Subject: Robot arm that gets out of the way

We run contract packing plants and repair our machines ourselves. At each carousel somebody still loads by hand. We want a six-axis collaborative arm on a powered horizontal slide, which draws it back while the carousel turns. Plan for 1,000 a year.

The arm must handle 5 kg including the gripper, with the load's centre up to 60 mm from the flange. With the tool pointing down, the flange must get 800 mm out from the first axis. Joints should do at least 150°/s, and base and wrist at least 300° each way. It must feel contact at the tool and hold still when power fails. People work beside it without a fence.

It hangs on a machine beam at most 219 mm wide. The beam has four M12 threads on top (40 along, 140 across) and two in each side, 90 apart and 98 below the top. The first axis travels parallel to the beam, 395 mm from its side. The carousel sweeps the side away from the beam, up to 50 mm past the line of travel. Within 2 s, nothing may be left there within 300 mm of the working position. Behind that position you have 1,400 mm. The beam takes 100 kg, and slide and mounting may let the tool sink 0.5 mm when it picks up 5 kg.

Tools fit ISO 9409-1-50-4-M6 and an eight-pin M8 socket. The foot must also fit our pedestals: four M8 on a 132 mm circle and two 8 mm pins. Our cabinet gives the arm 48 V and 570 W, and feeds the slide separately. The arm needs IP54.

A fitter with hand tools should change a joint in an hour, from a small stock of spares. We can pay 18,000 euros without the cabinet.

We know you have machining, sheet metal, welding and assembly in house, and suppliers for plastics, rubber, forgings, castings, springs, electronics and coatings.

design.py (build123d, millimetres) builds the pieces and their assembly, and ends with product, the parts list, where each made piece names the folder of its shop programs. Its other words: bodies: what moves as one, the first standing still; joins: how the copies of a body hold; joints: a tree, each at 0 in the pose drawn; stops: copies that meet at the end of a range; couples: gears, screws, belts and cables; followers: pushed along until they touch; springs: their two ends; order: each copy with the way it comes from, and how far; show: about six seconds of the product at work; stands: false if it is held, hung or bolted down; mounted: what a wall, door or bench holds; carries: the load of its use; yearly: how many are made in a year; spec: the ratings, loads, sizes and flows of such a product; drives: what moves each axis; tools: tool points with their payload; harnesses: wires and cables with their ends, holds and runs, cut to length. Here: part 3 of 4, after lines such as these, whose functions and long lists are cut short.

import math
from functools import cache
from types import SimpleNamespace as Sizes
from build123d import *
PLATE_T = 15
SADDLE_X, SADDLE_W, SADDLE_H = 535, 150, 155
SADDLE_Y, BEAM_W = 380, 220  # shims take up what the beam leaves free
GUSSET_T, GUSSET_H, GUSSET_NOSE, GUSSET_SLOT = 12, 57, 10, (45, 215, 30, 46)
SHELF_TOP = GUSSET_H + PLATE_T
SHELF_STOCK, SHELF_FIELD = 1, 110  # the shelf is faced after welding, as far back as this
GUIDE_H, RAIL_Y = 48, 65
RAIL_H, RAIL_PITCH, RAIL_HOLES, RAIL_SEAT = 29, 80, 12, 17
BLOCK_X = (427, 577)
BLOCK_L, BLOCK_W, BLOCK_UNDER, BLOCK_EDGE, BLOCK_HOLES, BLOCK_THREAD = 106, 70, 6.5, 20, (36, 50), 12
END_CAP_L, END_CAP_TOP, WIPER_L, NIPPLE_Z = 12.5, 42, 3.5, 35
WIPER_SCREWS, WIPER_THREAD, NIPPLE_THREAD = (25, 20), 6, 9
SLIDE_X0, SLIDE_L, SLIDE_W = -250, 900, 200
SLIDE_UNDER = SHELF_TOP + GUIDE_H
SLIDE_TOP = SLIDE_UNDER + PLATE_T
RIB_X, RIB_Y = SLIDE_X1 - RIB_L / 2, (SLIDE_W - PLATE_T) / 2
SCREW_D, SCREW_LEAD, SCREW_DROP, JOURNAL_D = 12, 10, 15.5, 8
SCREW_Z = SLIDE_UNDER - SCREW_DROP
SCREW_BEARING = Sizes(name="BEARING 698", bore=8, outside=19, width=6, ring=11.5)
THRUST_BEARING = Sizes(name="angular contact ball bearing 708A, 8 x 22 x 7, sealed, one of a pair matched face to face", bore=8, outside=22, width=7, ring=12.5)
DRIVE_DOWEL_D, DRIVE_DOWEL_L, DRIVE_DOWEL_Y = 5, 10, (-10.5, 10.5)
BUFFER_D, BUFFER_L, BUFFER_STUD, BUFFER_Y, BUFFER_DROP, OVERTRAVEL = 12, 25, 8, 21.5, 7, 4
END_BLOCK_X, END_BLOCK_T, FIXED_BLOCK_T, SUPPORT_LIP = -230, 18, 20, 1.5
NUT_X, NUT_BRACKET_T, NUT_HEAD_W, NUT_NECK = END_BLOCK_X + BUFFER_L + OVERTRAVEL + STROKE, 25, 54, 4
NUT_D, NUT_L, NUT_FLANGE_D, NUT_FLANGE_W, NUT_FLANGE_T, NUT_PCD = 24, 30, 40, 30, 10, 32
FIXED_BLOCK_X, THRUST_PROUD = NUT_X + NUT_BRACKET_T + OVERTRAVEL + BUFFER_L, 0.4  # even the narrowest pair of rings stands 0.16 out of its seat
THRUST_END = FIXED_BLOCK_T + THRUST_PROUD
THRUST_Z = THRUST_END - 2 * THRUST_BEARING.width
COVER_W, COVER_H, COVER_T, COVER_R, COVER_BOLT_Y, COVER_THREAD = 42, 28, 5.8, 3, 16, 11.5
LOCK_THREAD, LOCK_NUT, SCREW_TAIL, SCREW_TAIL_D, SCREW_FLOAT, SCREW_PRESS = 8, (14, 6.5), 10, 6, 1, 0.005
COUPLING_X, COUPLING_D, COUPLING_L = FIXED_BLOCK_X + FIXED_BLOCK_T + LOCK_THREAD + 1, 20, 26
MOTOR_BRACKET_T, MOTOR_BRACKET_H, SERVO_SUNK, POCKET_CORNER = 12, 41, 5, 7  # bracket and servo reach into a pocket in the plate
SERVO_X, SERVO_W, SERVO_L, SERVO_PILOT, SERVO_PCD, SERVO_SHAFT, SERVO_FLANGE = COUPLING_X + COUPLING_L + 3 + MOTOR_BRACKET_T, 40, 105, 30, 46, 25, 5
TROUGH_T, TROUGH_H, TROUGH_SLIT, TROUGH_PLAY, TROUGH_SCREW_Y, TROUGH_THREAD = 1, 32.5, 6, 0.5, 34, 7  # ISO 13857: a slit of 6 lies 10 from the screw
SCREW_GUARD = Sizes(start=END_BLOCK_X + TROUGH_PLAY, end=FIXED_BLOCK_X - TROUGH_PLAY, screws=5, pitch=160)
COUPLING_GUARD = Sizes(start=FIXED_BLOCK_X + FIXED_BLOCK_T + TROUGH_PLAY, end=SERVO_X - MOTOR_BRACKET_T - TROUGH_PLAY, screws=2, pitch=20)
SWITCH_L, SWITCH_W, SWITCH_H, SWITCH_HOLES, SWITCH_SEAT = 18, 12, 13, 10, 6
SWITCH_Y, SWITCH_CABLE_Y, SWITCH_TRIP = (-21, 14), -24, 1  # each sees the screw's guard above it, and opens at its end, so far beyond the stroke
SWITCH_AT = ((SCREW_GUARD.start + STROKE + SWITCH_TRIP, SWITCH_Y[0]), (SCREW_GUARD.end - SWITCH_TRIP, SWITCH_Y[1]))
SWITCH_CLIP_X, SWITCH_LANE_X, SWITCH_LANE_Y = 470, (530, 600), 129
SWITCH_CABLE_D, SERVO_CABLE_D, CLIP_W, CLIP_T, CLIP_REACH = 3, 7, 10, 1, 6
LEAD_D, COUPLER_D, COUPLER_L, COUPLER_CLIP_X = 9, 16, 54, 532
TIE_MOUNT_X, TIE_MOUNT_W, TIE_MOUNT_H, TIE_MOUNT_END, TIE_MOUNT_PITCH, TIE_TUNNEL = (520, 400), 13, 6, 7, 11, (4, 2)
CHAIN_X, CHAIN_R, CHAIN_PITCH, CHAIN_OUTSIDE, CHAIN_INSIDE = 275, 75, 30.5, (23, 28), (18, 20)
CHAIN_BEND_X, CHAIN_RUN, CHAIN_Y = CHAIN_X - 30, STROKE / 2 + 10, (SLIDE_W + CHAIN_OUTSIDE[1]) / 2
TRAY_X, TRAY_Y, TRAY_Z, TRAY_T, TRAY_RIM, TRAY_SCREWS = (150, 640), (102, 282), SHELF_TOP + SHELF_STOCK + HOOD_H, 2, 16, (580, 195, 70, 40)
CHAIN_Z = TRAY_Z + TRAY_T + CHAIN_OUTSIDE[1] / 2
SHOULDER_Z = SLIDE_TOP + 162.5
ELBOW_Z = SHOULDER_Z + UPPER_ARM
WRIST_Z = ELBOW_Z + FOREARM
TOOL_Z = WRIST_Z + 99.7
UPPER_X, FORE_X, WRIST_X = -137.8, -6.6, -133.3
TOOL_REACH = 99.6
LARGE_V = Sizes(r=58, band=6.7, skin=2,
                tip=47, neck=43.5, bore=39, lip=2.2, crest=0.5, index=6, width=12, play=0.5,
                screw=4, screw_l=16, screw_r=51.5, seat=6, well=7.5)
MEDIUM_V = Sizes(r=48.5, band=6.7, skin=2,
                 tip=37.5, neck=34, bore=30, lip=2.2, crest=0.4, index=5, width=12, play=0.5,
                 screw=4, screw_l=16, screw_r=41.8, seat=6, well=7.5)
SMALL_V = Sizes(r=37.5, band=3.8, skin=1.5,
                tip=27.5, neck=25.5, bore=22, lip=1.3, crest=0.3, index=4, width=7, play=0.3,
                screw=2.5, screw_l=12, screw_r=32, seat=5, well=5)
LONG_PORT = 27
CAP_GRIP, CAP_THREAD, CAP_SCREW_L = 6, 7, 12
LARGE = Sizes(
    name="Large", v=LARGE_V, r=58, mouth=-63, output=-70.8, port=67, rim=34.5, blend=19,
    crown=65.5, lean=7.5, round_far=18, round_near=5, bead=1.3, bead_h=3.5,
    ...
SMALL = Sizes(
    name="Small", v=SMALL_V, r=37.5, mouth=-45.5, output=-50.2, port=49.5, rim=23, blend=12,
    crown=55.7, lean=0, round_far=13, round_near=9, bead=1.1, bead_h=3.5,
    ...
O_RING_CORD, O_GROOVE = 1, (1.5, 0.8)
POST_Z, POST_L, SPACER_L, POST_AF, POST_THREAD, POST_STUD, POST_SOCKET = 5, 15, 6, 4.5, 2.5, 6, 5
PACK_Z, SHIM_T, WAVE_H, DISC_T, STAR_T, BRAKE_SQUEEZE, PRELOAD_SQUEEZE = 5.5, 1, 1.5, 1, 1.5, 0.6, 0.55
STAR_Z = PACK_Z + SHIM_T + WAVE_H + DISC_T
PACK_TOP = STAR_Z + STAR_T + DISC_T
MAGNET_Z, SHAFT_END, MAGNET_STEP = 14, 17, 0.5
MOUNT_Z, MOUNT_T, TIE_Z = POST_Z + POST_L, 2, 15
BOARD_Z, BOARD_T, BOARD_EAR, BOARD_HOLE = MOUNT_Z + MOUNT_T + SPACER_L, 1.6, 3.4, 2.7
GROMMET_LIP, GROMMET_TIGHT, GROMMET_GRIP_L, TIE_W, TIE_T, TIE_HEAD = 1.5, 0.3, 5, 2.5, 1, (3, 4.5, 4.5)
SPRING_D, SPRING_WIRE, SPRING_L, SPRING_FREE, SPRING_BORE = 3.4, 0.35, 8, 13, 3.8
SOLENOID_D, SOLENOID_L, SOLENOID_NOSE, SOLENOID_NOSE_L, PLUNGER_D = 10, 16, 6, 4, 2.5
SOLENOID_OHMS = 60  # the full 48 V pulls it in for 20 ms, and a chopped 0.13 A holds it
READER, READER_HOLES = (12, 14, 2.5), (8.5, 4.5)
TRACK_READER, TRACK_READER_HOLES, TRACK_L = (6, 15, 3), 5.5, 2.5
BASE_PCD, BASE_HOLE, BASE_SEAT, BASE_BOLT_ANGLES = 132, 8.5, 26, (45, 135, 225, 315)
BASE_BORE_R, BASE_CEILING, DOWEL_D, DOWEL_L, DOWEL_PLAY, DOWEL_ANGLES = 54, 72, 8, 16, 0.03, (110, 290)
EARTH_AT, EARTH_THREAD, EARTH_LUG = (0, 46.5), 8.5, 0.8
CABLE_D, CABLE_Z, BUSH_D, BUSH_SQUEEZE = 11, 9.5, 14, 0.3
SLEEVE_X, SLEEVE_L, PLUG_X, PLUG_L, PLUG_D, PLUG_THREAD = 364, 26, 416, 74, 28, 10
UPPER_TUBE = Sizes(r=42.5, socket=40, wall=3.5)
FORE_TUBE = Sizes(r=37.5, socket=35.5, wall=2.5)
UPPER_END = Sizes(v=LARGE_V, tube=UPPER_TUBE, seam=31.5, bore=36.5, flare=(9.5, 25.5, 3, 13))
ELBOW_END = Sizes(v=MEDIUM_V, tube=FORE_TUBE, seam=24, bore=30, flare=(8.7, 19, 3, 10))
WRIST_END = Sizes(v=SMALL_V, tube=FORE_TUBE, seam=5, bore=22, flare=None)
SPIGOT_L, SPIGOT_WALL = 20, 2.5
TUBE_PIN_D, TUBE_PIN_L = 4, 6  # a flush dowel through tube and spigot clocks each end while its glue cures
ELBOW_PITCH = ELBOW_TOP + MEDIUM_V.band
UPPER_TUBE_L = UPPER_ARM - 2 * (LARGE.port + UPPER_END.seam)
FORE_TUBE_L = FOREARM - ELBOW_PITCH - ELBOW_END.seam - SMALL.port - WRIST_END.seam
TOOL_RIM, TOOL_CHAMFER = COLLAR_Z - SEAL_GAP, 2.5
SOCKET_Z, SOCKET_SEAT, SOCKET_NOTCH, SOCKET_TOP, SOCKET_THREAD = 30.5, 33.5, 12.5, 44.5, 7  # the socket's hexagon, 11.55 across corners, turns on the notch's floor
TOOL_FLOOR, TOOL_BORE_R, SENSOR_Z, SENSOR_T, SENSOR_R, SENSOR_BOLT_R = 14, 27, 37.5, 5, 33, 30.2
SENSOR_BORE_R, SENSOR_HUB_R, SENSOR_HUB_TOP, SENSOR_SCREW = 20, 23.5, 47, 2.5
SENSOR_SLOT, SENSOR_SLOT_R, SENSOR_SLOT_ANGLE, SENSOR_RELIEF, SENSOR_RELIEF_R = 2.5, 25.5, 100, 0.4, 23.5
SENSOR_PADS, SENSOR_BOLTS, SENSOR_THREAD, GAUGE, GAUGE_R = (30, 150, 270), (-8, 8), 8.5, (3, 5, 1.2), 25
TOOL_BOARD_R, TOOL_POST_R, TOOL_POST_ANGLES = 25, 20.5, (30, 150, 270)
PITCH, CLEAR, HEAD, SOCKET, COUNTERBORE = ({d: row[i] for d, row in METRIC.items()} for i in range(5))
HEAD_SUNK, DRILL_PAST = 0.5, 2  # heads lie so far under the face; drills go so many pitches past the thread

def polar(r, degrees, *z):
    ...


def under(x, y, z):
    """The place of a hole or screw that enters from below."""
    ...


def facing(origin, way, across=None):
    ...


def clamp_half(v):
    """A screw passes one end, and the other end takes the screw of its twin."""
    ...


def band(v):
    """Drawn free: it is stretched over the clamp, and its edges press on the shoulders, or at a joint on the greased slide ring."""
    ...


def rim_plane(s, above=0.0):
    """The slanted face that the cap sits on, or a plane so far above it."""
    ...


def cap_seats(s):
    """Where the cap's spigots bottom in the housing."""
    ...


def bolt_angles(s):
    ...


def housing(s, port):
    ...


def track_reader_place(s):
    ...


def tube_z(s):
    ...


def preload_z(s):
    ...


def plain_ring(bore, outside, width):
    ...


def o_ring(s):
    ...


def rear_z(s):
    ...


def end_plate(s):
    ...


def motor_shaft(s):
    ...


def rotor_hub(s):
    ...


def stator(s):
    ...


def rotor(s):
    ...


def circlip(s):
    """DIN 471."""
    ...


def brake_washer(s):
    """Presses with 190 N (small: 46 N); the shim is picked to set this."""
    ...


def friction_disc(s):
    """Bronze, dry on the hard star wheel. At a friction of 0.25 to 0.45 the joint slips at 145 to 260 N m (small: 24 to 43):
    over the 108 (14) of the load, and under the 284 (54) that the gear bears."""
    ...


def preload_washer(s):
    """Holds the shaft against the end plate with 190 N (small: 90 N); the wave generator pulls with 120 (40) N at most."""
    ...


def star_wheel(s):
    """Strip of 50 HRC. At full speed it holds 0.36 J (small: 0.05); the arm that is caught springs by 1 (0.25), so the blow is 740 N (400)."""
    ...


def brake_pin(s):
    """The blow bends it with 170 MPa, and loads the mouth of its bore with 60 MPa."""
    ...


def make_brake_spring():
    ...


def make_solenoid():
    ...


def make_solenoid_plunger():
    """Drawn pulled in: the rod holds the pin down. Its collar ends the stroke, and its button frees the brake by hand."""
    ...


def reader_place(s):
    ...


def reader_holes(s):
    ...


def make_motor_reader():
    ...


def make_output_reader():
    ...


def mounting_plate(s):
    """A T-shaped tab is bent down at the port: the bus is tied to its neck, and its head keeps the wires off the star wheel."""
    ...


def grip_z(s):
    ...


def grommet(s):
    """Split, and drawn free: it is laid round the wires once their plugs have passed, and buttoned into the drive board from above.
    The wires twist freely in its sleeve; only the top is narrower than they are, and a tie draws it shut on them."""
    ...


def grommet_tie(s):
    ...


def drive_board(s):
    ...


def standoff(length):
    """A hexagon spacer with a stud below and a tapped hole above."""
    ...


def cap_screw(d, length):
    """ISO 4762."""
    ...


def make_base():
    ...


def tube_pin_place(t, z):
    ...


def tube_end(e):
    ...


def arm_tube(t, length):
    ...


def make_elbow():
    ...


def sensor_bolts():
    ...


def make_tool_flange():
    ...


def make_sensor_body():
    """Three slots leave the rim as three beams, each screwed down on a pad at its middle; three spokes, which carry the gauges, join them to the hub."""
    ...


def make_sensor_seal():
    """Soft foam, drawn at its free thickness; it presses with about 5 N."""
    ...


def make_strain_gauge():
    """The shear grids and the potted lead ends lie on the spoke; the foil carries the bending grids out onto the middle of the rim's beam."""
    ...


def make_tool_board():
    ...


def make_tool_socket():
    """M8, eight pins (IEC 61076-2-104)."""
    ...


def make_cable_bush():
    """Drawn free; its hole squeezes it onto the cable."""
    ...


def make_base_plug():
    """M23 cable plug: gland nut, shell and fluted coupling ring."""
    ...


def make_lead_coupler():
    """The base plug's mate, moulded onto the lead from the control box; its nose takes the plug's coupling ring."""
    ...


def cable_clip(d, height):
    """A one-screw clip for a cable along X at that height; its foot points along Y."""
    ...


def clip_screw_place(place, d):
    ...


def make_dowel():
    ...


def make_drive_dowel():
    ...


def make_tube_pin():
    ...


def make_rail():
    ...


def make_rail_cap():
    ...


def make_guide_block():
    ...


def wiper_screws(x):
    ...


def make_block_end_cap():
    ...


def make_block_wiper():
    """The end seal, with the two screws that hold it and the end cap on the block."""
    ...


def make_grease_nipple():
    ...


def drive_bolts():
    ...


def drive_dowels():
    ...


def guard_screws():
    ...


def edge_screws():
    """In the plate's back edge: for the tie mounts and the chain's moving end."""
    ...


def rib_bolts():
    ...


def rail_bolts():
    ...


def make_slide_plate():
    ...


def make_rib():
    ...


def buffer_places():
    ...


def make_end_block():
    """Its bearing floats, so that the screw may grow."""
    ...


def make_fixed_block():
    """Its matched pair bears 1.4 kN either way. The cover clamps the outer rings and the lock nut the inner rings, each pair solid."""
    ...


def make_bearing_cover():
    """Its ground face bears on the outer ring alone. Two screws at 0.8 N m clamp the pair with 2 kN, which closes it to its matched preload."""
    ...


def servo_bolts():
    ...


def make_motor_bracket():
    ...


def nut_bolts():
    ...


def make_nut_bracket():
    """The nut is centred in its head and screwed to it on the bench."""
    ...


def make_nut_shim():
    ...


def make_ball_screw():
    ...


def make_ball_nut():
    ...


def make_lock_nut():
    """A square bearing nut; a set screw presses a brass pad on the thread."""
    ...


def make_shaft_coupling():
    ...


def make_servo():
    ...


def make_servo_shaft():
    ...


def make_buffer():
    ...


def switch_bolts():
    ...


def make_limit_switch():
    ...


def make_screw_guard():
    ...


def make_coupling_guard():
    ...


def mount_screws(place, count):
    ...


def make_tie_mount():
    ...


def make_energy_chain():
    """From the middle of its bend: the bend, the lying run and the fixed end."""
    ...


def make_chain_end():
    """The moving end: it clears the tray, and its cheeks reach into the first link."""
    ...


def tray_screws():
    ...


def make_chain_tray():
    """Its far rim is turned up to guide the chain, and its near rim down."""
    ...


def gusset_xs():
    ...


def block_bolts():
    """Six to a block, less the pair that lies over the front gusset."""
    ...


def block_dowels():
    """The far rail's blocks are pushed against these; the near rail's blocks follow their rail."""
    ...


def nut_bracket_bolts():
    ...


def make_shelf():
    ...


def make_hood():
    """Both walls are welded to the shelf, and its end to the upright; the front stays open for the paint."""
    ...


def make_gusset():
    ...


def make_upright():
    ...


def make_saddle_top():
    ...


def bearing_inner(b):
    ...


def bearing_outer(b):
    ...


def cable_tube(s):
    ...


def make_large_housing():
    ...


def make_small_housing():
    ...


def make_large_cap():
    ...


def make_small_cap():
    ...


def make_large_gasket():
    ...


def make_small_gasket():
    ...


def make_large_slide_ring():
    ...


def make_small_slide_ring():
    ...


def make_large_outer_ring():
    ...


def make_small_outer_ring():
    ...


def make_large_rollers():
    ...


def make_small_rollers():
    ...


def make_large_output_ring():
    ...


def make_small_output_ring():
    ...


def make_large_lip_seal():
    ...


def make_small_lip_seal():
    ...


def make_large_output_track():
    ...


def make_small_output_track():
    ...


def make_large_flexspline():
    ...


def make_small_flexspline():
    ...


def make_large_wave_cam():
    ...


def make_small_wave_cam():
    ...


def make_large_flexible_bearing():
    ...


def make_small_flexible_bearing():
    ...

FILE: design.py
def make_large_o_ring():
    return o_ring(LARGE)


def make_small_o_ring():
    return o_ring(SMALL)


def make_large_end_plate():
    return end_plate(LARGE)


def make_small_end_plate():
    return end_plate(SMALL)


def make_large_bearing_inner():
    return bearing_inner(LARGE.bearing)


def make_small_bearing_inner():
    return bearing_inner(SMALL.bearing)


def make_large_bearing_outer():
    return bearing_outer(LARGE.bearing)


def make_small_bearing_outer():
    return bearing_outer(SMALL.bearing)


def make_large_shaft():
    return motor_shaft(LARGE)


def make_small_shaft():
    return motor_shaft(SMALL)


def make_large_cable_tube():
    return cable_tube(LARGE)


def make_small_cable_tube():
    return cable_tube(SMALL)


def make_large_rotor_hub():
    return rotor_hub(LARGE)


def make_small_rotor_hub():
    return rotor_hub(SMALL)


def make_large_stator():
    return stator(LARGE)


def make_small_stator():
    return stator(SMALL)


def make_large_rotor():
    return rotor(LARGE)


def make_small_rotor():
    return rotor(SMALL)


def make_large_circlip():
    return circlip(LARGE)


def make_small_circlip():
    return circlip(SMALL)


def make_large_shim():
    return plain_ring(LARGE.bearing.bore + 0.1, LARGE.shim_d, SHIM_T)


def make_small_shim():
    return plain_ring(SMALL.bearing.bore + 0.1, SMALL.shim_d, SHIM_T)


def make_large_wave_washer():
    return brake_washer(LARGE)


def make_small_wave_washer():
    return brake_washer(SMALL)


def make_large_friction_disc():
    return friction_disc(LARGE)


def make_small_friction_disc():
    return friction_disc(SMALL)


def make_large_preload_washer():
    return preload_washer(LARGE)


def make_small_preload_washer():
    return preload_washer(SMALL)


def make_large_star_wheel():
    return star_wheel(LARGE)


def make_small_star_wheel():
    return star_wheel(SMALL)


def make_large_brake_pin():
    return brake_pin(LARGE)


def make_small_brake_pin():
    return brake_pin(SMALL)


def make_large_encoder_ring():
    return plain_ring(LARGE.bearing.bore - 2 * MAGNET_STEP, 2 * LARGE.magnet_r, SHAFT_END - MAGNET_Z)


def make_small_encoder_ring():
    return plain_ring(SMALL.bearing.bore - 2 * MAGNET_STEP, 2 * SMALL.magnet_r, SHAFT_END - MAGNET_Z)


def make_large_mounting_plate():
    return mounting_plate(LARGE)


def make_small_mounting_plate():
    return mounting_plate(SMALL)


def make_large_grommet():
    return grommet(LARGE)


def make_small_grommet():
    return grommet(SMALL)


def make_large_grommet_tie():
    return grommet_tie(LARGE)


def make_small_grommet_tie():
    return grommet_tie(SMALL)


def make_large_drive_board():
    return drive_board(LARGE)


def make_small_drive_board():
    return drive_board(SMALL)


def make_long_housing():
    return housing(SMALL, SMALL.port + LONG_PORT)


def make_large_clamp():
    return clamp_half(LARGE_V)


def make_large_band():
    return band(LARGE_V)


def make_medium_clamp():
    return clamp_half(MEDIUM_V)


def make_medium_band():
    return band(MEDIUM_V)


def make_small_clamp():
    return clamp_half(SMALL_V)


def make_small_band():
    return band(SMALL_V)


def make_upper_tube():
    return arm_tube(UPPER_TUBE, UPPER_TUBE_L)


def make_forearm_tube():
    return arm_tube(FORE_TUBE, FORE_TUBE_L)


def make_upper_tube_end():
    return tube_end(UPPER_END)


def make_forearm_elbow_end():
    return tube_end(ELBOW_END)


def make_forearm_wrist_end():
    return tube_end(WRIST_END)


def make_screw_bearing_inner():
    return bearing_inner(SCREW_BEARING)


def make_screw_bearing_outer():
    return bearing_outer(SCREW_BEARING)


def make_thrust_bearing_inner():
    return bearing_inner(THRUST_BEARING)


def make_thrust_bearing_outer():
    return bearing_outer(THRUST_BEARING)


def make_lock_shim():
    return plain_ring(JOURNAL_D + 0.1, THRUST_BEARING.ring - 0.5, SHIM_T)


def make_base_cable_clip():
    return cable_clip(CABLE_D, CABLE_Z)


def make_coupler_clip():
    return cable_clip(COUPLER_D, CABLE_Z)


def make_switch_cable_clip():
    return cable_clip(SWITCH_CABLE_D, SWITCH_CABLE_D / 2 + CLIP_T)


# ======== Places
X, Y, Z = Vector(1, 0, 0), Vector(0, 1, 0), Vector(0, 0, 1)

JOINTS = [Location(Plane(origin, x_dir=port, z_dir=to_cap)) for origin, port, to_cap in (
    ((0, 0, SHOULDER_Z), -X, Z), ((UPPER_X, 0, SHOULDER_Z), Z, -X), ((UPPER_X, 0, ELBOW_Z), -Z, -X),
    ((FORE_X, 0, WRIST_Z), -Z, X), ((WRIST_X, 0, WRIST_Z), X, -Z), ((WRIST_X, 0, TOOL_Z), -Z, X))]
LARGE_JOINTS, SMALL_JOINTS = JOINTS[:3], JOINTS[3:]
MODULES = list(zip(JOINTS, 3 * [LARGE] + 3 * [SMALL]))
OUTPUTS = [j * Pos(0, 0, s.output) for j, s in MODULES]
UPPER_ENDS = [facing((UPPER_X, 0, z), (0, 0, up), (-1, 0, 0)) for z, up in ((SHOULDER_Z + LARGE.port, 1), (ELBOW_Z - LARGE.port, -1))]
FORE_ENDS = [Pos(FORE_X, 0, ELBOW_Z + ELBOW_PITCH), under(FORE_X, 0, WRIST_Z - SMALL.port)]
LARGE_SEAMS, MEDIUM_SEAMS, SMALL_SEAMS = [*OUTPUTS[:2], *UPPER_ENDS, OUTPUTS[2]], FORE_ENDS[:1], [FORE_ENDS[1], *OUTPUTS[3:]]
TOOL = JOINTS[5] * Pos(0, 0, -TOOL_REACH)
TOOL_BOARD = TOOL * Pos(0, 0, TOOL_FLOOR + SPACER_L)
UPRIGHT = facing((SADDLE_X + SADDLE_W / 2, SADDLE_Y + PLATE_T, SADDLE_H / 2), (0, -1, 0))
BLOCKS = [under(x, side * RAIL_Y, SLIDE_UNDER) for side in (-1, 1) for x in BLOCK_X]
BASE_CLIP, COUPLER_CLIP = Pos(RIB_X, 0, SLIDE_TOP), Pos(COUPLER_CLIP_X, 0, SLIDE_TOP)
SWITCH_CLIPS = [Location((x, SWITCH_LANE_Y - side * SWITCH_CABLE_D, SHELF_TOP + SHELF_STOCK), (0, 0, 90 + 90 * side)) for side in (1, -1) for x in SWITCH_LANE_X]
SWITCH_CLIPS.append(Pos(SWITCH_CLIP_X, SWITCH_CABLE_Y, SHELF_TOP))
*TIE_MOUNTS, CHAIN_END = [facing((x, SLIDE_W / 2, CHAIN_Z), (0, 1, 0)) for x in (*TIE_MOUNT_X, CHAIN_X)]
CHAIN, CHAIN_ANCHOR = Pos(CHAIN_BEND_X, CHAIN_Y + CHAIN_R, CHAIN_Z), Pos(CHAIN_RUN + TIE_MOUNT_END, CHAIN_R, -CHAIN_OUTSIDE[1] / 2)


def on_screw(x, across=0.0, up=0.0):
    """A place along the ball screw, with Z along it and Y up."""
    return facing((x, across, SCREW_Z + up), (1, 0, 0))


def at_brakes(z):
    return [j * Pos(*polar(s.pin_r, s.pin_angle, z)) for j, s in MODULES]


def at_posts(z):
    return [j * Rot(0, 0, a) * Pos(s.post_r, 0, z) * Rot(0, 0, 30) for j, s in MODULES for a in s.post_angles]


def at_tool_posts(z):
    return [TOOL * Pos(*polar(TOOL_POST_R, a, z)) for a in TOOL_POST_ANGLES]


def halves(seams):
    return [seam * Rot(0, 0, turn) for seam in seams for turn in (0, 180)]


def clamp_screws(v, seams):
    return copies(cap_screw(v.screw, v.screw_l), [half * facing((v.screw_r, v.seat, 0), (0, 1, 0)) for half in halves(seams)])


def copies(piece, places):
    return [place * piece for place in places]


if __name__ == "__main__":
    end_bearing = on_screw(END_BLOCK_X - SCREW_BEARING.width)
    thrust_bearings = [on_screw(FIXED_BLOCK_X + THRUST_Z + k * THRUST_BEARING.width) for k in (0, 1)]
    end_block_place, nut_place, cover_place = on_screw(END_BLOCK_X) * Rot(0, 180, 0), on_screw(NUT_X + NUT_BRACKET_T), on_screw(FIXED_BLOCK_X + THRUST_END)
    dowels = [*[Pos(*polar(BASE_PCD / 2, a, SLIDE_TOP - DOWEL_L / 2)) for a in DOWEL_ANGLES], *[Pos(x, y, SHELF_TOP - DOWEL_L / 2) for x, y in block_dowels()]]
    small_dowels = [Pos(x, y, SLIDE_UNDER + z - DRIVE_DOWEL_L / 2) for x, y, z in drive_dowels()]
    screw_guards, coupling_guards = (halves([Pos((g.start + g.end) / 2, 0, SLIDE_UNDER)]) for g in (SCREW_GUARD, COUPLING_GUARD))
    tube_pins = [end * tube_pin_place(e.tube, e.seam + SPIGOT_L / 2) for end, e in zip(UPPER_ENDS + FORE_ENDS, (UPPER_END, UPPER_END, ELBOW_END, WRIST_END))]
    assembly = Compound(children=[
        Pos(0, 0, GUSSET_H) * make_shelf(),  # Shelf-1
        *copies(make_gusset(), [facing((x - GUSSET_T / 2, SADDLE_Y, 0), (1, 0, 0)) for x in gusset_xs()]),  # Gusset
        *copies(make_upright(), [UPRIGHT, UPRIGHT * Pos(0, 0, -BEAM_W - PLATE_T)]),  # Upright
        Pos(SADDLE_X + SADDLE_W / 2, SADDLE_Y + PLATE_T + BEAM_W / 2, SADDLE_H - PLATE_T) * make_saddle_top(),  # Saddle top-1
        Pos(0, 0, TRAY_Z) * make_hood(),  # Hood-1
        Pos(0, 0, TRAY_Z) * make_chain_tray(),  # Chain tray-1
        *copies(cap_screw(5, 10), [Pos(x, y, TRAY_Z + TRAY_T) for x, y in tray_screws()]),  # Tray screw
        CHAIN * make_energy_chain(),  # Energy chain-1
        CHAIN_END * make_chain_end(),  # Chain end-1
        *copies(make_tie_mount(), TIE_MOUNTS),  # Tie mount
        *copies(cap_screw(4, 10), [screw * Pos(0, 0, 2 * CLIP_T) for screw in edge_screws() + mount_screws(CHAIN * CHAIN_ANCHOR, 2)]),  # Mount screw
        *copies(make_limit_switch(), [Pos(x, y, SHELF_TOP) for x, y in SWITCH_AT]),  # Limit switch
        *copies(cap_screw(3, 12), [Pos(x, y, SHELF_TOP + SWITCH_SEAT) for x, y in switch_bolts()]),  # Switch screw
        *copies(make_switch_cable_clip(), SWITCH_CLIPS),  # Switch cable clip
        COUPLER_CLIP * make_coupler_clip(),  # Coupler clip-1
        BASE_CLIP * make_base_cable_clip(),  # Base cable clip-1
        *copies(cap_screw(4, 10), [clip_screw_place(place, d) * Pos(0, 0, 2 * CLIP_T) for place, d in (
            *[(clip, SWITCH_CABLE_D) for clip in SWITCH_CLIPS], (COUPLER_CLIP, COUPLER_D), (BASE_CLIP, CABLE_D))]),  # Clip screw
        *copies(make_guide_block(), BLOCKS),  # Guide block
        *copies(make_block_end_cap(), [b * Pos(end * (BLOCK_L + END_CAP_L) / 2, 0) for b in BLOCKS for end in (-1, 1)]),  # Block end cap
        *copies(make_block_wiper(), [b * Rot(0, 0, turn) * Pos(END_CAP_L + (BLOCK_L + WIPER_L) / 2, 0) for b in BLOCKS for turn in (180, 0)]),  # Block wiper
        *copies(make_grease_nipple(), [b * facing((BLOCK_L / 2 + END_CAP_L + WIPER_L, 0, NIPPLE_Z), (1, 0, 0)) for b in BLOCKS]),  # Grease nipple
        *copies(cap_screw(8, 16), [under(x, y, GUSSET_H + 8 + HEAD_SUNK) for x, y in block_bolts()]),  # Block screw
        *copies(make_rail(), [under(SLIDE_X0 + SLIDE_L / 2, side * RAIL_Y, SLIDE_UNDER) for side in (-1, 1)]),  # Rail
        *copies(cap_screw(8, 30), [under(x, y, SLIDE_UNDER - RAIL_SEAT) for x, y in rail_bolts()]),  # Rail screw
        *copies(make_rail_cap(), [Pos(x, y, SLIDE_UNDER - RAIL_H) for x, y in rail_bolts()]),  # Rail cap
        Pos(0, 0, SLIDE_UNDER) * make_slide_plate(),  # Slide plate-1
        *copies(make_rib(), [facing((RIB_X, side * RIB_Y + PLATE_T / 2, SLIDE_TOP), (0, -1, 0)) for side in (-1, 1)]),  # Rib
        *copies(cap_screw(6, 20), [under(x, y, SLIDE_UNDER + 6 + HEAD_SUNK) for x, y in rib_bolts()]),  # Rib screw
        end_block_place * make_end_block(),  # End block-1
        on_screw(FIXED_BLOCK_X) * make_fixed_block(),  # Fixed block-1
        on_screw(SERVO_X - MOTOR_BRACKET_T) * make_motor_bracket(),  # Motor bracket-1
        *copies(cap_screw(5, 20), [Pos(x, y, SLIDE_TOP - 5 - HEAD_SUNK) for x, y in drive_bolts()]),  # Drive screw
        end_bearing * make_screw_bearing_inner(),  # Screw bearing inner-1
        end_bearing * make_screw_bearing_outer(),  # Screw bearing outer-1
        *copies(make_thrust_bearing_inner(), thrust_bearings),  # Thrust bearing inner
        *copies(make_thrust_bearing_outer(), thrust_bearings),  # Thrust bearing outer
        cover_place * make_bearing_cover(),  # Bearing cover-1
        *copies(cap_screw(4, 16), [cover_place * Pos(side * COVER_BOLT_Y, 0, COVER_T) for side in (-1, 1)]),  # Cover screw
        on_screw(FIXED_BLOCK_X) * make_ball_screw(),  # Ball screw-1
        nut_place * make_ball_nut(),  # Ball nut-1
        *copies(cap_screw(4, 20), [nut_place * Pos(x, y, NUT_FLANGE_T) for x, y in nut_bolts()]),  # Ball nut screw
        on_screw(NUT_X) * make_nut_bracket(),  # Nut bracket-1
        Pos(NUT_X + NUT_BRACKET_T / 2, 0, SHELF_TOP) * make_nut_shim(),  # Nut shim-1
        *copies(cap_screw(6, 20), [under(x, y, GUSSET_H + 6 + HEAD_SUNK) for x, y in nut_bracket_bolts()]),  # Nut bracket screw
        cover_place * make_lock_shim(),  # Lock shim-1
        cover_place * Pos(0, 0, SHIM_T) * make_lock_nut(),  # Lock nut-1
        on_screw(COUPLING_X) * make_shaft_coupling(),  # Shaft coupling-1
        on_screw(SERVO_X) * make_servo(),  # Servo-1
        on_screw(SERVO_X) * make_servo_shaft(),  # Servo shaft-1
        *copies(cap_screw(4, 16), [on_screw(SERVO_X + SERVO_FLANGE, *bolt) for bolt in servo_bolts()]),  # Servo screw
        *copies(make_buffer(), [block * place for block in (end_block_place, on_screw(FIXED_BLOCK_X)) for place in buffer_places()]),  # Buffer
        *copies(make_screw_guard(), screw_guards),  # Screw guard
        *copies(make_coupling_guard(), coupling_guards),  # Coupling guard
        *copies(cap_screw(3, 6), [under(x, y, SLIDE_UNDER - TROUGH_T) for x, y in guard_screws()]),  # Guard screw
        *copies(make_dowel(), dowels),  # Dowel
        *copies(make_drive_dowel(), small_dowels),  # Drive dowel
        Pos(0, 0, SLIDE_TOP) * make_base(),  # Base-1
        *copies(cap_screw(8, 40), [Pos(*polar(BASE_PCD / 2, a, SLIDE_TOP + BASE_SEAT)) for a in BASE_BOLT_ANGLES]),  # Base screw
        under(*EARTH_AT, SLIDE_TOP + BASE_CEILING - EARTH_LUG) * cap_screw(4, 8),  # Earth screw-1
        facing((0, 0, SLIDE_TOP + CABLE_Z), (1, 0, 0)) * make_cable_bush(),  # Cable bush-1
        facing((PLUG_X, 0, SLIDE_TOP + CABLE_Z), (1, 0, 0)) * make_base_plug(),  # Base plug-1
        facing((PLUG_X + PLUG_L, 0, SLIDE_TOP + CABLE_Z), (1, 0, 0)) * make_lead_coupler(),  # Lead coupler-1
        *copies(make_large_housing(), LARGE_JOINTS),  # Large housing
        *copies(make_small_housing(), SMALL_JOINTS[::2]),  # Small housing
        SMALL_JOINTS[1] * make_long_housing(),  # Long housing-1
        *copies(make_large_stator(), LARGE_JOINTS),  # Large stator
        *copies(make_large_outer_ring(), LARGE_JOINTS),  # Large outer ring
        *copies(make_large_rollers(), [j * Pos(0, 0, LARGE.roller_z) for j in LARGE_JOINTS]),  # Large rollers
        *copies(make_large_output_ring(), LARGE_JOINTS),  # Large output ring
        *copies(make_large_lip_seal(), [j * Pos(0, 0, LARGE.gear_z) for j in LARGE_JOINTS]),  # Large lip seal
        *copies(make_large_output_track(), [j * Pos(0, 0, LARGE.gear_z - TRACK_READER[2]) for j in LARGE_JOINTS]),  # Large output track
        *copies(make_large_flexspline(), LARGE_JOINTS),  # Large flexspline
        *copies(make_large_wave_cam(), [j * Pos(0, 0, LARGE.cam_z) for j in LARGE_JOINTS]),  # Large wave cam
        *copies(make_large_flexible_bearing(), [j * Pos(0, 0, LARGE.cam_z) for j in LARGE_JOINTS]),  # Large flexible bearing
        *copies(make_large_o_ring(), [j * Pos(0, 0, z) for j in LARGE_JOINTS for z in (LARGE.brim_z - O_GROOVE[1] / 2, LARGE.plate_z + O_GROOVE[1] / 2)]),  # Large O ring
        *copies(make_large_end_plate(), LARGE_JOINTS),  # Large end plate
        *copies(make_large_preload_washer(), [j * Pos(0, 0, preload_z(LARGE)) for j in LARGE_JOINTS]),  # Large preload washer
        *copies(make_large_bearing_inner(), [j * Pos(0, 0, z) for j in LARGE_JOINTS for z in (LARGE.front_z, rear_z(LARGE))]),  # Large bearing inner
        *copies(make_large_bearing_outer(), [j * Pos(0, 0, z) for j in LARGE_JOINTS for z in (LARGE.front_z, rear_z(LARGE))]),  # Large bearing outer
        *copies(make_large_shaft(), LARGE_JOINTS),  # Large shaft
        *copies(make_large_cable_tube(), [j * Pos(0, 0, tube_z(LARGE)) for j in LARGE_JOINTS]),  # Large cable tube
        *copies(make_large_rotor_hub(), LARGE_JOINTS),  # Large rotor hub
        *copies(make_large_rotor(), LARGE_JOINTS),  # Large rotor
        *copies(make_large_circlip(), [j * Pos(0, 0, z) for j in LARGE_JOINTS for z in (PACK_Z - LARGE.clip[1], PACK_TOP)]),  # Large circlip
        *copies(make_large_shim(), [j * Pos(0, 0, PACK_Z) for j in LARGE_JOINTS]),  # Large shim
        *copies(make_large_friction_disc(), [j * Pos(0, 0, z) for j in LARGE_JOINTS for z in (STAR_Z - DISC_T, STAR_Z + STAR_T)]),  # Large friction disc
        *copies(make_large_wave_washer(), [j * Pos(0, 0, PACK_Z + SHIM_T) for j in LARGE_JOINTS]),  # Large wave washer
        *copies(make_large_star_wheel(), [j * Location((0, 0, STAR_Z), (0, 0, LARGE.pin_angle + 45)) for j in LARGE_JOINTS]),  # Large star wheel
        *copies(make_large_encoder_ring(), [j * Pos(0, 0, MAGNET_Z) for j in LARGE_JOINTS]),  # Large encoder ring
        *copies(make_large_mounting_plate(), [j * Pos(0, 0, MOUNT_Z) for j in LARGE_JOINTS]),  # Large mounting plate
        *copies(make_large_grommet(), [j * Pos(0, 0, BOARD_Z) for j in LARGE_JOINTS]),  # Large grommet
        *copies(make_large_grommet_tie(), [j * Pos(0, 0, BOARD_Z + grip_z(LARGE)) for j in LARGE_JOINTS]),  # Large grommet tie
        *copies(make_large_drive_board(), [j * Pos(0, 0, BOARD_Z) for j in LARGE_JOINTS]),  # Large drive board
        *copies(make_large_slide_ring(), [j * Pos(0, 0, LARGE.mouth) for j in LARGE_JOINTS]),  # Large slide ring
        *copies(make_large_gasket(), [j * Location(rim_plane(LARGE)) for j in LARGE_JOINTS]),  # Large gasket
        *copies(make_large_cap(), LARGE_JOINTS),  # Large cap
        *copies(cap_screw(LARGE.bolt, LARGE.bolt_l), [j * under(*polar(LARGE.bolt_r, a, LARGE.gear_z)) for j in LARGE_JOINTS for a in bolt_angles(LARGE)]),  # Large gear screw
        *copies(cap_screw(LARGE.cap_screw, CAP_SCREW_L), [j * Pos(x, y, z + CAP_GRIP) for j in LARGE_JOINTS for x, y, z in cap_seats(LARGE)]),  # Large cap screw
        *copies(make_small_stator(), SMALL_JOINTS),  # Small stator
        *copies(make_small_outer_ring(), SMALL_JOINTS),  # Small outer ring
        *copies(make_small_rollers(), [j * Pos(0, 0, SMALL.roller_z) for j in SMALL_JOINTS]),  # Small rollers
        *copies(make_small_output_ring(), SMALL_JOINTS),  # Small output ring
        *copies(make_small_lip_seal(), [j * Pos(0, 0, SMALL.gear_z) for j in SMALL_JOINTS]),  # Small lip seal
        *copies(make_small_output_track(), [j * Pos(0, 0, SMALL.gear_z - TRACK_READER[2]) for j in SMALL_JOINTS]),  # Small output track
        *copies(make_small_flexspline(), SMALL_JOINTS),  # Small flexspline
        *copies(make_small_wave_cam(), [j * Pos(0, 0, SMALL.cam_z) for j in SMALL_JOINTS]),  # Small wave cam
        *copies(make_small_flexible_bearing(), [j * Pos(0, 0, SMALL.cam_z) for j in SMALL_JOINTS]),  # Small flexible bearing
        *copies(make_small_o_ring(), [j * Pos(0, 0, z) for j in SMALL_JOINTS for z in (SMALL.brim_z - O_GROOVE[1] / 2, SMALL.plate_z + O_GROOVE[1] / 2)]),  # Small O ring
        *copies(make_small_end_plate(), SMALL_JOINTS),  # Small end plate
        *copies(make_small_preload_washer(), [j * Pos(0, 0, preload_z(SMALL)) for j in SMALL_JOINTS]),  # Small preload washer
        *copies(make_small_bearing_inner(), [j * Pos(0, 0, z) for j in SMALL_JOINTS for z in (SMALL.front_z, rear_z(SMALL))]),  # Small bearing inner
        *copies(make_small_bearing_outer(), [j * Pos(0, 0, z) for j in SMALL_JOINTS for z in (SMALL.front_z, rear_z(SMALL))]),  # Small bearing outer
        *copies(make_small_shaft(), SMALL_JOINTS),  # Small shaft
        *copies(make_small_cable_tube(), [j * Pos(0, 0, tube_z(SMALL)) for j in SMALL_JOINTS]),  # Small cable tube
        *copies(make_small_rotor_hub(), SMALL_JOINTS),  # Small rotor hub
        *copies(make_small_rotor(), SMALL_JOINTS),  # Small rotor
        *copies(make_small_circlip(), [j * Pos(0, 0, z) for j in SMALL_JOINTS for z in (PACK_Z - SMALL.clip[1], PACK_TOP)]),  # Small circlip
        *copies(make_small_shim(), [j * Pos(0, 0, PACK_Z) for j in SMALL_JOINTS]),  # Small shim
        *copies(make_small_friction_disc(), [j * Pos(0, 0, z) for j in SMALL_JOINTS for z in (STAR_Z - DISC_T, STAR_Z + STAR_T)]),  # Small friction disc
        *copies(make_small_wave_washer(), [j * Pos(0, 0, PACK_Z + SHIM_T) for j in SMALL_JOINTS]),  # Small wave washer
        *copies(make_small_star_wheel(), [j * Location((0, 0, STAR_Z), (0, 0, SMALL.pin_angle + 45)) for j in SMALL_JOINTS]),  # Small star wheel
        *copies(make_small_encoder_ring(), [j * Pos(0, 0, MAGNET_Z) for j in SMALL_JOINTS]),  # Small encoder ring
        *copies(make_small_mounting_plate(), [j * Pos(0, 0, MOUNT_Z) for j in SMALL_JOINTS]),  # Small mounting plate
        *copies(make_small_grommet(), [j * Pos(0, 0, BOARD_Z) for j in SMALL_JOINTS]),  # Small grommet
        *copies(make_small_grommet_tie(), [j * Pos(0, 0, BOARD_Z + grip_z(SMALL)) for j in SMALL_JOINTS]),  # Small grommet tie
        *copies(make_small_drive_board(), [j * Pos(0, 0, BOARD_Z) for j in SMALL_JOINTS]),  # Small drive board
        *copies(make_small_slide_ring(), [j * Pos(0, 0, SMALL.mouth) for j in SMALL_JOINTS]),  # Small slide ring
        *copies(make_small_gasket(), [j * Location(rim_plane(SMALL)) for j in SMALL_JOINTS]),  # Small gasket
        *copies(make_small_cap(), SMALL_JOINTS),  # Small cap
        *copies(cap_screw(SMALL.bolt, SMALL.bolt_l), [j * under(*polar(SMALL.bolt_r, a, SMALL.gear_z)) for j in SMALL_JOINTS for a in bolt_angles(SMALL)]),  # Small gear screw
        *copies(cap_screw(SMALL.cap_screw, CAP_SCREW_L), [j * Pos(x, y, z + CAP_GRIP) for j in SMALL_JOINTS for x, y, z in cap_seats(SMALL)]),  # Small cap screw
        *copies(make_brake_spring(), [pin * Pos(0, 0, -s.pin.stem - SPRING_L) for pin, (_, s) in zip(at_brakes(POST_Z), MODULES)]),  # Brake spring
        *copies(make_large_brake_pin(), at_brakes(POST_Z)[:3]),  # Large brake pin
        *copies(make_small_brake_pin(), at_brakes(POST_Z)[3:]),  # Small brake pin
        *copies(make_solenoid(), at_brakes(MOUNT_Z + MOUNT_T)),  # Solenoid
        *copies(make_solenoid_plunger(), at_brakes(MOUNT_Z + MOUNT_T)),  # Solenoid plunger
        *copies(make_output_reader(), [j * track_reader_place(s) for j, s in MODULES]),  # Output encoder reader
        *copies(cap_screw(2, 5), [j * track_reader_place(s) * Pos(0, side * TRACK_READER_HOLES, 1) for j, s in MODULES for side in (1, -1)]),  # Output reader screw
        *copies(make_motor_reader(), [j * reader_place(s) for j, s in MODULES]),  # Motor encoder reader
        *copies(cap_screw(2, 5), [j * under(x, y, MOUNT_Z - READER[2]) for j, s in MODULES for x, y in reader_holes(s)]),  # Motor reader screw
        *copies(standoff(POST_L), at_posts(POST_Z)),  # Post
        *copies(standoff(SPACER_L), at_posts(MOUNT_Z + MOUNT_T) + at_tool_posts(TOOL_FLOOR)),  # Board spacer
        *copies(cap_screw(POST_THREAD, 5), at_posts(BOARD_Z + BOARD_T) + at_tool_posts(TOOL_FLOOR + SPACER_L + BOARD_T)),  # Board screw
        *copies(make_upper_tube_end(), UPPER_ENDS),  # Upper tube end
        UPPER_ENDS[0] * Pos(0, 0, UPPER_END.seam) * make_upper_tube(),  # Upper tube-1
        Pos(FORE_X, 0, ELBOW_Z) * make_elbow(),  # Elbow-1
        FORE_ENDS[0] * make_forearm_elbow_end(),  # Forearm elbow end-1
        FORE_ENDS[0] * Pos(0, 0, ELBOW_END.seam) * make_forearm_tube(),  # Forearm tube-1
        FORE_ENDS[1] * make_forearm_wrist_end(),  # Forearm wrist end-1
        *copies(make_tube_pin(), tube_pins),  # Tube pin
        *copies(make_large_clamp(), halves(LARGE_SEAMS)),  # Large clamp
        *copies(make_medium_clamp(), halves(MEDIUM_SEAMS)),  # Medium clamp
        *copies(make_small_clamp(), halves(SMALL_SEAMS)),  # Small clamp
        *clamp_screws(LARGE_V, LARGE_SEAMS),  # Large clamp screw
        *clamp_screws(MEDIUM_V, MEDIUM_SEAMS),  # Medium clamp screw
        *clamp_screws(SMALL_V, SMALL_SEAMS),  # Small clamp screw
        *copies(make_large_band(), LARGE_SEAMS[::4]),  # Large band
        *copies(make_large_band(), LARGE_SEAMS[1:4]),  # Dark band
        *copies(make_medium_band(), MEDIUM_SEAMS),  # Medium band
        *copies(make_small_band(), SMALL_SEAMS),  # Small band
        TOOL * make_tool_flange(),  # Tool flange-1
        TOOL * make_sensor_body(),  # Sensor body-1
        TOOL * Pos(0, 0, TOOL_RIM) * make_sensor_seal(),  # Sensor seal-1
        *copies(cap_screw(SENSOR_SCREW, 12), [TOOL * Pos(x, y, SENSOR_Z + SENSOR_T) for x, y in sensor_bolts()]),  # Sensor screw
        *copies(make_strain_gauge(), [TOOL * Rot(0, 0, pad + 60) * Pos(GAUGE_R, 0, SENSOR_Z + SENSOR_RELIEF) for pad in SENSOR_PADS]),  # Strain gauge
        TOOL_BOARD * make_tool_board(),  # Tool board-1
        TOOL * facing((-SOCKET_SEAT, 0, SOCKET_Z), (-1, 0, 0)) * make_tool_socket(),  # Tool socket-1
    ])


# ======== The product
SILVER, GREY, BLUE, SLATE = "#c4c8e4", "#b4b4b2", "#74bff0", "#9eacbb"
BAR, CASTING, STEEL = "aluminium 6061-T6", "aluminium A356", "mild steel S235"  # the castings hold as cast, at a yield of 90 MPa, up to the brakes' slip
AXES = ("base", "shoulder", "elbow", "wrist 1", "wrist 2", "wrist 3")
LINKS = ("carriage", "shoulder link", "upper arm", "forearm", "wrist 1 link", "wrist 2 link", "tool end")
HOUSINGS = ("Large housing-1", "Large housing-2", "Large housing-3", "Small housing-1", "Long housing-1", "Small housing-2")
GUIDE = "profile rail guide size 35, 900 long, with two long blocks"
BALL_SCREW = "ball screw 12 x 10 with flange nut and machined ends"
SERVO = "servo motor 40 mm, 48 V, 100 W, 0.32 N m, with encoder and holding brake"
ENERGY_CHAIN = "energy chain, 18 x 20 inside, radius 75, 18 links of 30.5, with end brackets"
SOLENOID = f"push solenoid 10 x 16, conical pole, {SOLENOID_OHMS} ohm, 48 V pulsed, 1 W holding, 2.5 mm stroke"


def made(name, material, finish, **more):
    return {name: {"folder": name.lower().replace(" ", "_"), "material": material, "finish": finish, **more}}


def bought(name, what, material=None, finish=None, grams=None, **more):
    given = {"material": material, "finish": finish, "grams": grams}
    return {name: {"bought": what, **{key: value for key, value in given.items() if value}, **more}}

def thread(d, start, end, male=False, pitch=None):
    return {"male": male, "d": d, "pitch": pitch or PITCH[d], "from": list(start), "to": list(end)}


def named(piece, count, first=1):
    return [f"{piece}-{first + k}" for k in range(count)]


def point(place, *local):
    return [round(c, 3) for c in (place * Pos(*local)).position]


def way(place, *local):
    return [round(b - a, 4) for a, b in zip(place.position, (place * Pos(*local)).position)]


def put(names, origin=None, travel=40, **more):
    return {"put": [names] if isinstance(names, str) else names, **({"from": list(origin), "travel": travel} if origin else {}), **more}


def group(name, steps, origin, travel):
    return [{"group": name, "steps": steps}, put("@" + name, origin, travel)]


def module_pieces(s):
    n, g, bore = s.name, s.grams, s.bearing.bore
    reader_threads = [thread(2, *(point(track_reader_place(s), 0, side * TRACK_READER_HOLES, z) for z in (0, -6))) for side in (1, -1)]
    return (
        made(f"{n} cap", "PC-ABS", f"{BLUE if s is LARGE else SILVER} plastic") | made(f"{n} gasket", "foam", "black rubber")
        | made(f"{n} slide ring", "acetal (POM)", "black plastic") | made(f"{n} end plate", BAR, "aluminium")
        | made(f"{n} shaft", "alloy steel 42CrMo4", "steel") | made(f"{n} cable tube", "PA6", "white plastic")
        | made(f"{n} rotor hub", BAR, "aluminium") | made(f"{n} star wheel", "spring steel", "steel") | made(f"{n} friction disc", "phosphor bronze", "bronze")
        | made(f"{n} mounting plate", "aluminium 5052-H32", "aluminium", threads=[
            thread(SOLENOID_NOSE, *(polar(s.pin_r, s.pin_angle, z) for z in (MOUNT_T, 0)), pitch=0.5)])
        | made(f"{n} drive board", "FR4", "green plastic") | made(f"{n} brake pin", "tool steel O1", "steel")
        | bought(f"{n} outer ring", s.gear, "steel", "steel", g.outer, threads=reader_threads) | bought(f"{n} rollers", s.gear, "steel", "chrome", g.rollers)
        | bought(f"{n} output ring", s.gear, "steel", "steel", g.output) | bought(f"{n} lip seal", s.gear, "rubber NBR", "black rubber", g.seal)
        | bought(f"{n} output track", s.gear, "steel", "brown plastic", g.track) | bought(f"{n} flexspline", s.gear, "steel", "blackened steel", g.spline)
        | bought(f"{n} wave cam", s.gear, "steel", "steel", g.cam) | bought(f"{n} flexible bearing", s.gear, "steel", "chrome", g.flexible)
        | bought(f"{n} stator", s.motor, "steel", "copper", g.stator) | bought(f"{n} rotor", s.motor, "steel", "blackened steel", g.rotor)
        | bought(f"{n} bearing inner", s.bearing.name) | bought(f"{n} bearing outer", s.bearing.name)
        | bought(f"{n} O ring", f"ORING {s.o_ring}x{O_RING_CORD}", "rubber NBR")
        | bought(f"{n} circlip", f"circlip DIN 471 {bore} x {s.clip[1]}", "spring steel", "blackened steel", flexible=True)
        | bought(f"{n} shim", f"shim washer DIN 988 {bore} x {s.shim_d} x {SHIM_T}", "steel", "steel")
        | bought(f"{n} wave washer", f"wave spring washer {bore} x {s.shim_d - 1} x {s.wave_t}", "spring steel", "blackened steel", flexible=True)
        | bought(f"{n} preload washer", f"wave spring washer for a {s.bearing.outside} bore, {s.preload_t} thick", "spring steel", "blackened steel", flexible=True)
        | bought(f"{n} encoder ring", f"axial magnetic encoder ring {bore - 1} x {2 * s.magnet_r} x 3", "steel", "brown plastic")
        | bought(f"{n} grommet", f"split sleeve grommet, {s.grommet.grip} bore, {s.grommet.height} long, for a {s.grommet.hole} hole", "rubber", "black rubber")
        | bought(f"{n} grommet tie", f"cable tie {TIE_W} wide, heat stabilised", "PA6", "white plastic", flexible=True)
        | bought(f"{n} gear screw", f"ISO4762 M{s.bolt}x{s.bolt_l}") | bought(f"{n} cap screw", f"ISO4762 M{s.cap_screw}x{CAP_SCREW_L}"))


def standoff_piece(name, length):
    return bought(name, f"hexagon standoff M{POST_THREAD} x {length}, male and female", "brass", "brass", threads=[
        thread(POST_THREAD, (0, 0, 0), (0, 0, -POST_STUD), True), thread(POST_THREAD, (0, 0, length), (0, 0, length - POST_SOCKET))])


pieces = module_pieces(LARGE) | module_pieces(SMALL)
for name in ("Shelf", "Gusset", "Upright", "Saddle top", "Hood"):
    pieces |= made(name, STEEL, f"{SLATE} paint")
for name in ("Screw guard", "Coupling guard", "Chain tray"):
    pieces |= made(name, "galvanised steel DX51D", "zinc steel")
for name in ("Slide plate", "Rib"):
    pieces |= made(name, BAR, f"{SLATE} paint")
for name in ("End block", "Fixed block", "Motor bracket", "Nut bracket"):
    pieces |= made(name, BAR, "aluminium")
for name in ("Base", "Upper tube", "Upper tube end", "Forearm tube", "Forearm elbow end", "Forearm wrist end"):
    pieces |= made(name, BAR, f"{SILVER} anodised aluminium")
for name, colour in (("Large housing", GREY), ("Small housing", SILVER), ("Long housing", SILVER), ("Elbow", SILVER)):
    pieces |= made(name, CASTING, f"{colour} paint")
for name, v in (("Large", LARGE_V), ("Medium", MEDIUM_V), ("Small", SMALL_V)):
    pieces |= (made(f"{name} clamp", "aluminium 7075-T6", "aluminium") | made(f"{name} band", "rubber NBR", f"{SILVER} rubber")
               | bought(f"{name} clamp screw", f"ISO4762 M{v.screw}x{v.screw_l}"))
for name, size in (("Switch", "3x12"), ("Clip", "4x10"), ("Block", "8x16"), ("Rail", "8x30"), ("Rib", "6x20"), ("Drive", "5x20"), ("Ball nut", "4x20"),
                   ("Nut bracket", "6x20"), ("Servo", "4x16"), ("Base", "8x40"), ("Earth", "4x8"), ("Output reader", "2x5"), ("Motor reader", "2x5"),
                   ("Board", "2.5x5"), ("Sensor", "2.5x12"), ("Cover", "4x16"), ("Guard", "3x6"), ("Tray", "5x10"), ("Mount", "4x10")):
    pieces |= bought(f"{name} screw", f"ISO4762 M{size}")
pieces |= (
    made("Dark band", "rubber NBR", "#555555 rubber", folder="large_band")
    | made("Tool flange", BAR, f"{SILVER} anodised aluminium", threads=[thread(8, (-SOCKET_SEAT, 0, SOCKET_Z), (-TOOL_BORE_R, 0, SOCKET_Z), pitch=0.5)])
    | made("Sensor body", "aluminium 7075-T6", "aluminium") | made("Sensor seal", "foam", f"{SILVER} rubber") | made("Tool board", "FR4", "green plastic")
    | made("Bearing cover", STEEL, "zinc steel") | made("Nut shim", "stainless steel 304", "steel")
    | made("Brake spring", "spring steel", "steel")
    | bought("Solenoid", SOLENOID, "steel", "zinc steel", 9, threads=[thread(SOLENOID_NOSE, (0, 0, 0), (0, 0, -SOLENOID_NOSE_L), True, 0.5)])
    | bought("Solenoid plunger", SOLENOID, "steel", "steel", 2)
    | bought("Output encoder reader", "absolute magnetic encoder read head, 3.3 V 30 mA, with leads", "PBT-GF30", "black plastic", 1)
    | bought("Motor encoder reader", "axial magnetic encoder read head, 3.3 V 30 mA, with leads", "PBT-GF30", "black plastic", 2)
    | standoff_piece("Post", POST_L) | standoff_piece("Board spacer", SPACER_L)
    | bought("Strain gauge", "strain gauge rosette, two half bridges of 1 kohm, with leads", "PET", "orange plastic", 0.2)
    | bought("Tool socket", "M8 panel connector, 8 pins, 30 V 1.5 A, with O-ring and leads", "brass", "chrome", 6, threads=[thread(8, (0, 0, 0), (0, 0, -SOCKET_THREAD), True, 0.5)])
    | bought("Cable bush", "strain relief bush for an 11 mm cable", "rubber", "black rubber")
    | bought("Base plug", "M23 cable plug, 6 pins, 28 A", "brass", "#e6e6e0 steel", 110, threads=[thread(23, (0, 0, PLUG_L), (0, 0, PLUG_L - PLUG_THREAD), pitch=1)])
    | bought("Lead coupler", "M23 moulded cable coupler, 6 sockets, 28 A", "PA6", f"{SLATE} plastic", 45, threads=[thread(23, (0, 0, 0), (0, 0, -PLUG_THREAD), True, 1)])
    | bought("Energy chain", ENERGY_CHAIN, "PA6-GF30", "black plastic", 180) | bought("Chain end", ENERGY_CHAIN, "PA6-GF30", "black plastic", 12)
    | bought("Tie mount", "cable tie mount for an M4 screw", "PA6", "black plastic")
    | bought("Base cable clip", "cable clip 11 mm", "PA6", "black plastic") | bought("Coupler clip", "cable clip 16 mm", "PA6", "black plastic")
    | bought("Switch cable clip", "cable clip 3 mm", "PA6", "black plastic")
    | bought("Dowel", f"ISO2338 {DOWEL_D}x{DOWEL_L}") | bought("Drive dowel", f"ISO2338 {DRIVE_DOWEL_D}x{DRIVE_DOWEL_L}")
    | bought("Tube pin", f"ISO2338 {TUBE_PIN_D}x{TUBE_PIN_L}")
    | bought("Rail", GUIDE, "steel", "steel", 5670) | bought("Rail cap", "cap for the M8 holes of a profile rail", "acetal (POM)", "grey plastic")
    | bought("Guide block", GUIDE, "steel", "#bcbcbc steel", 1420, threads=[
        thread(8, *((i * BLOCK_HOLES[0], j * BLOCK_HOLES[1] / 2, z) for z in (GUIDE_H, GUIDE_H - BLOCK_THREAD))) for i in (1, 0, -1) for j in (1, -1)] + [
        thread(3, point(screw, 0, 0, 0), point(screw, 0, 0, -end * (WIPER_THREAD + 1))) for end in (1, -1) for screw in wiper_screws(end * BLOCK_L / 2)])
    | bought("Block end cap", GUIDE, "acetal (POM)", "#119a14 plastic", 40, threads=[thread(6, *((end * END_CAP_L / 2, 0, NIPPLE_Z) for end in (1, -1)))])
    | bought("Block wiper", GUIDE, "acetal (POM)", "#e01b24 plastic", 12, threads=[
        thread(3, point(screw, 0, 0, 0), point(screw, 0, 0, -END_CAP_L - WIPER_THREAD), True) for screw in wiper_screws(-WIPER_L / 2)])
    | bought("Grease nipple", GUIDE, "steel", "blackened steel", 4, threads=[thread(6, (0, 0, 0), (0, 0, -NIPPLE_THREAD), True)])
    | bought("Ball screw", BALL_SCREW, "steel", "steel", 605, threads=[
        thread(JOURNAL_D, (0, 0, THRUST_END), (0, 0, THRUST_END + LOCK_THREAD), True, 1)])
    | bought("Ball nut", BALL_SCREW, "steel", "steel", 140)
    | bought("Screw bearing inner", SCREW_BEARING.name) | bought("Screw bearing outer", SCREW_BEARING.name)
    | bought("Thrust bearing inner", THRUST_BEARING.name, "steel", "steel", 4) | bought("Thrust bearing outer", THRUST_BEARING.name, "steel", "steel", 8)
    | bought("Lock shim", "shim washer 8 x 12 x 1", "steel", "steel")
    | bought("Lock nut", "square lock nut M8 x 1 with set screw and brass pad", "steel", "blackened steel", threads=[thread(JOURNAL_D, (0, 0, 0), (0, 0, LOCK_NUT[1]), pitch=1)])
    | bought("Shaft coupling", "bellows coupling 20 x 26, clamp hubs 6 and 8, 1.5 N m", "aluminium", "aluminium", 18)
    | bought("Servo", SERVO, "aluminium", "black paint", 620) | bought("Servo shaft", SERVO, "steel", "steel", 20)
    | bought("Buffer", f"polyurethane buffer {BUFFER_D} x {BUFFER_L}, 90 Shore A, 180 N/mm, 5 J, with M4 stud", "rubber", "black rubber", 5, threads=[thread(4, (0, 0, 0), (0, 0, -BUFFER_STUD), True)])
    | bought("Limit switch", "inductive proximity switch, 24 V PNP, 4 mm range, for steel only, with cable", "PBT-GF30", "black plastic", 4))

bodies = {"bracket": ["Shelf-1"], **{link: [] for link in LINKS},
          "ball screw": ["Ball screw-1", "Screw bearing inner-1", *named("Thrust bearing inner", 2), "Lock shim-1", "Lock nut-1", "Shaft coupling-1", "Servo shaft-1"]}
bodies["carriage"] += [
    "Slide plate-1", *named("Rib", 2), *named("Rib screw", 10), *named("Rail", 2), *named("Rail screw", 2 * RAIL_HOLES), "End block-1", "Fixed block-1",
    "Motor bracket-1", *named("Drive screw", 6), *named("Drive dowel", 6), "Screw bearing outer-1", *named("Thrust bearing outer", 2), "Bearing cover-1",
    *named("Cover screw", 2), "Servo-1", *named("Servo screw", 2), *named("Buffer", 4),
    *named("Rail cap", 2 * RAIL_HOLES), *named("Screw guard", 2), *named("Coupling guard", 2), *named("Guard screw", len(guard_screws())),
    "Chain end-1", *named("Tie mount", 2), *named("Mount screw", 4), "Lead coupler-1",
    "Coupler clip-1", "Base cable clip-1", *named("Clip screw", 2, 6), *named("Dowel", 2), "Base-1", *named("Base screw", 4), "Earth screw-1",
    "Cable bush-1", "Base plug-1"]
bodies["upper arm"] += ["Upper tube-1", *named("Upper tube end", 2), *named("Tube pin", 2)]
bodies["forearm"] += ["Elbow-1", "Forearm elbow end-1", "Forearm tube-1", "Forearm wrist end-1", *named("Tube pin", 2, 3)]
bodies["tool end"] += ["Tool flange-1", "Sensor body-1", "Sensor seal-1", *named("Sensor screw", 6), *named("Strain gauge", 3), "Tool board-1", "Tool socket-1",
                       *named("Board spacer", 3, 19), *named("Board screw", 3, 19)]
tube_ends = [("Upper tube end-1", "Upper tube-1"), ("Upper tube end-2", "Upper tube-1"), ("Forearm elbow end-1", "Forearm tube-1"), ("Forearm wrist end-1", "Forearm tube-1")]
joins = [
    *[["Saddle top-1", upright, "weld"] for upright in named("Upright", 2)],  # MIG: a fillet inside, a butt seam outside
    ["Shelf-1", "Upright-1", "weld"], *[[brace, plate, "weld"] for brace in (*named("Gusset", 2), "Hood-1") for plate in ("Shelf-1", "Upright-1")],  # MIG fillets, in a jig
    ["Screw bearing inner-1", "Ball screw-1", "press"], ["Cable bush-1", "Base-1", "press"], ["Coupler clip-1", "Lead coupler-1", "clamp"],
    *[[name, f"Rail-{k // RAIL_HOLES + 1}", "press"] for k, name in enumerate(named("Rail cap", 2 * RAIL_HOLES))],
    ["Shaft coupling-1", "Ball screw-1", "clamp"], ["Shaft coupling-1", "Servo shaft-1", "clamp"],  # by its own two screws
    *[[pin, "Slide plate-1", "press"] for pin in named("Dowel", 2) + named("Drive dowel", 6)],  # dowels: m6 in H7
    *[[pin, "Shelf-1", "press"] for pin in named("Dowel", 4, 3)],
    *[[pin, end, "press"] for pin, (end, _) in zip(named("Tube pin", 4), tube_ends)], *[[end, tube, "glue"] for end, tube in tube_ends],
    *[[gauge, "Sensor body-1", "glue"] for gauge in named("Strain gauge", 3)], ["Sensor seal-1", "Tool flange-1", "glue"]]  # the seal is self-adhesive
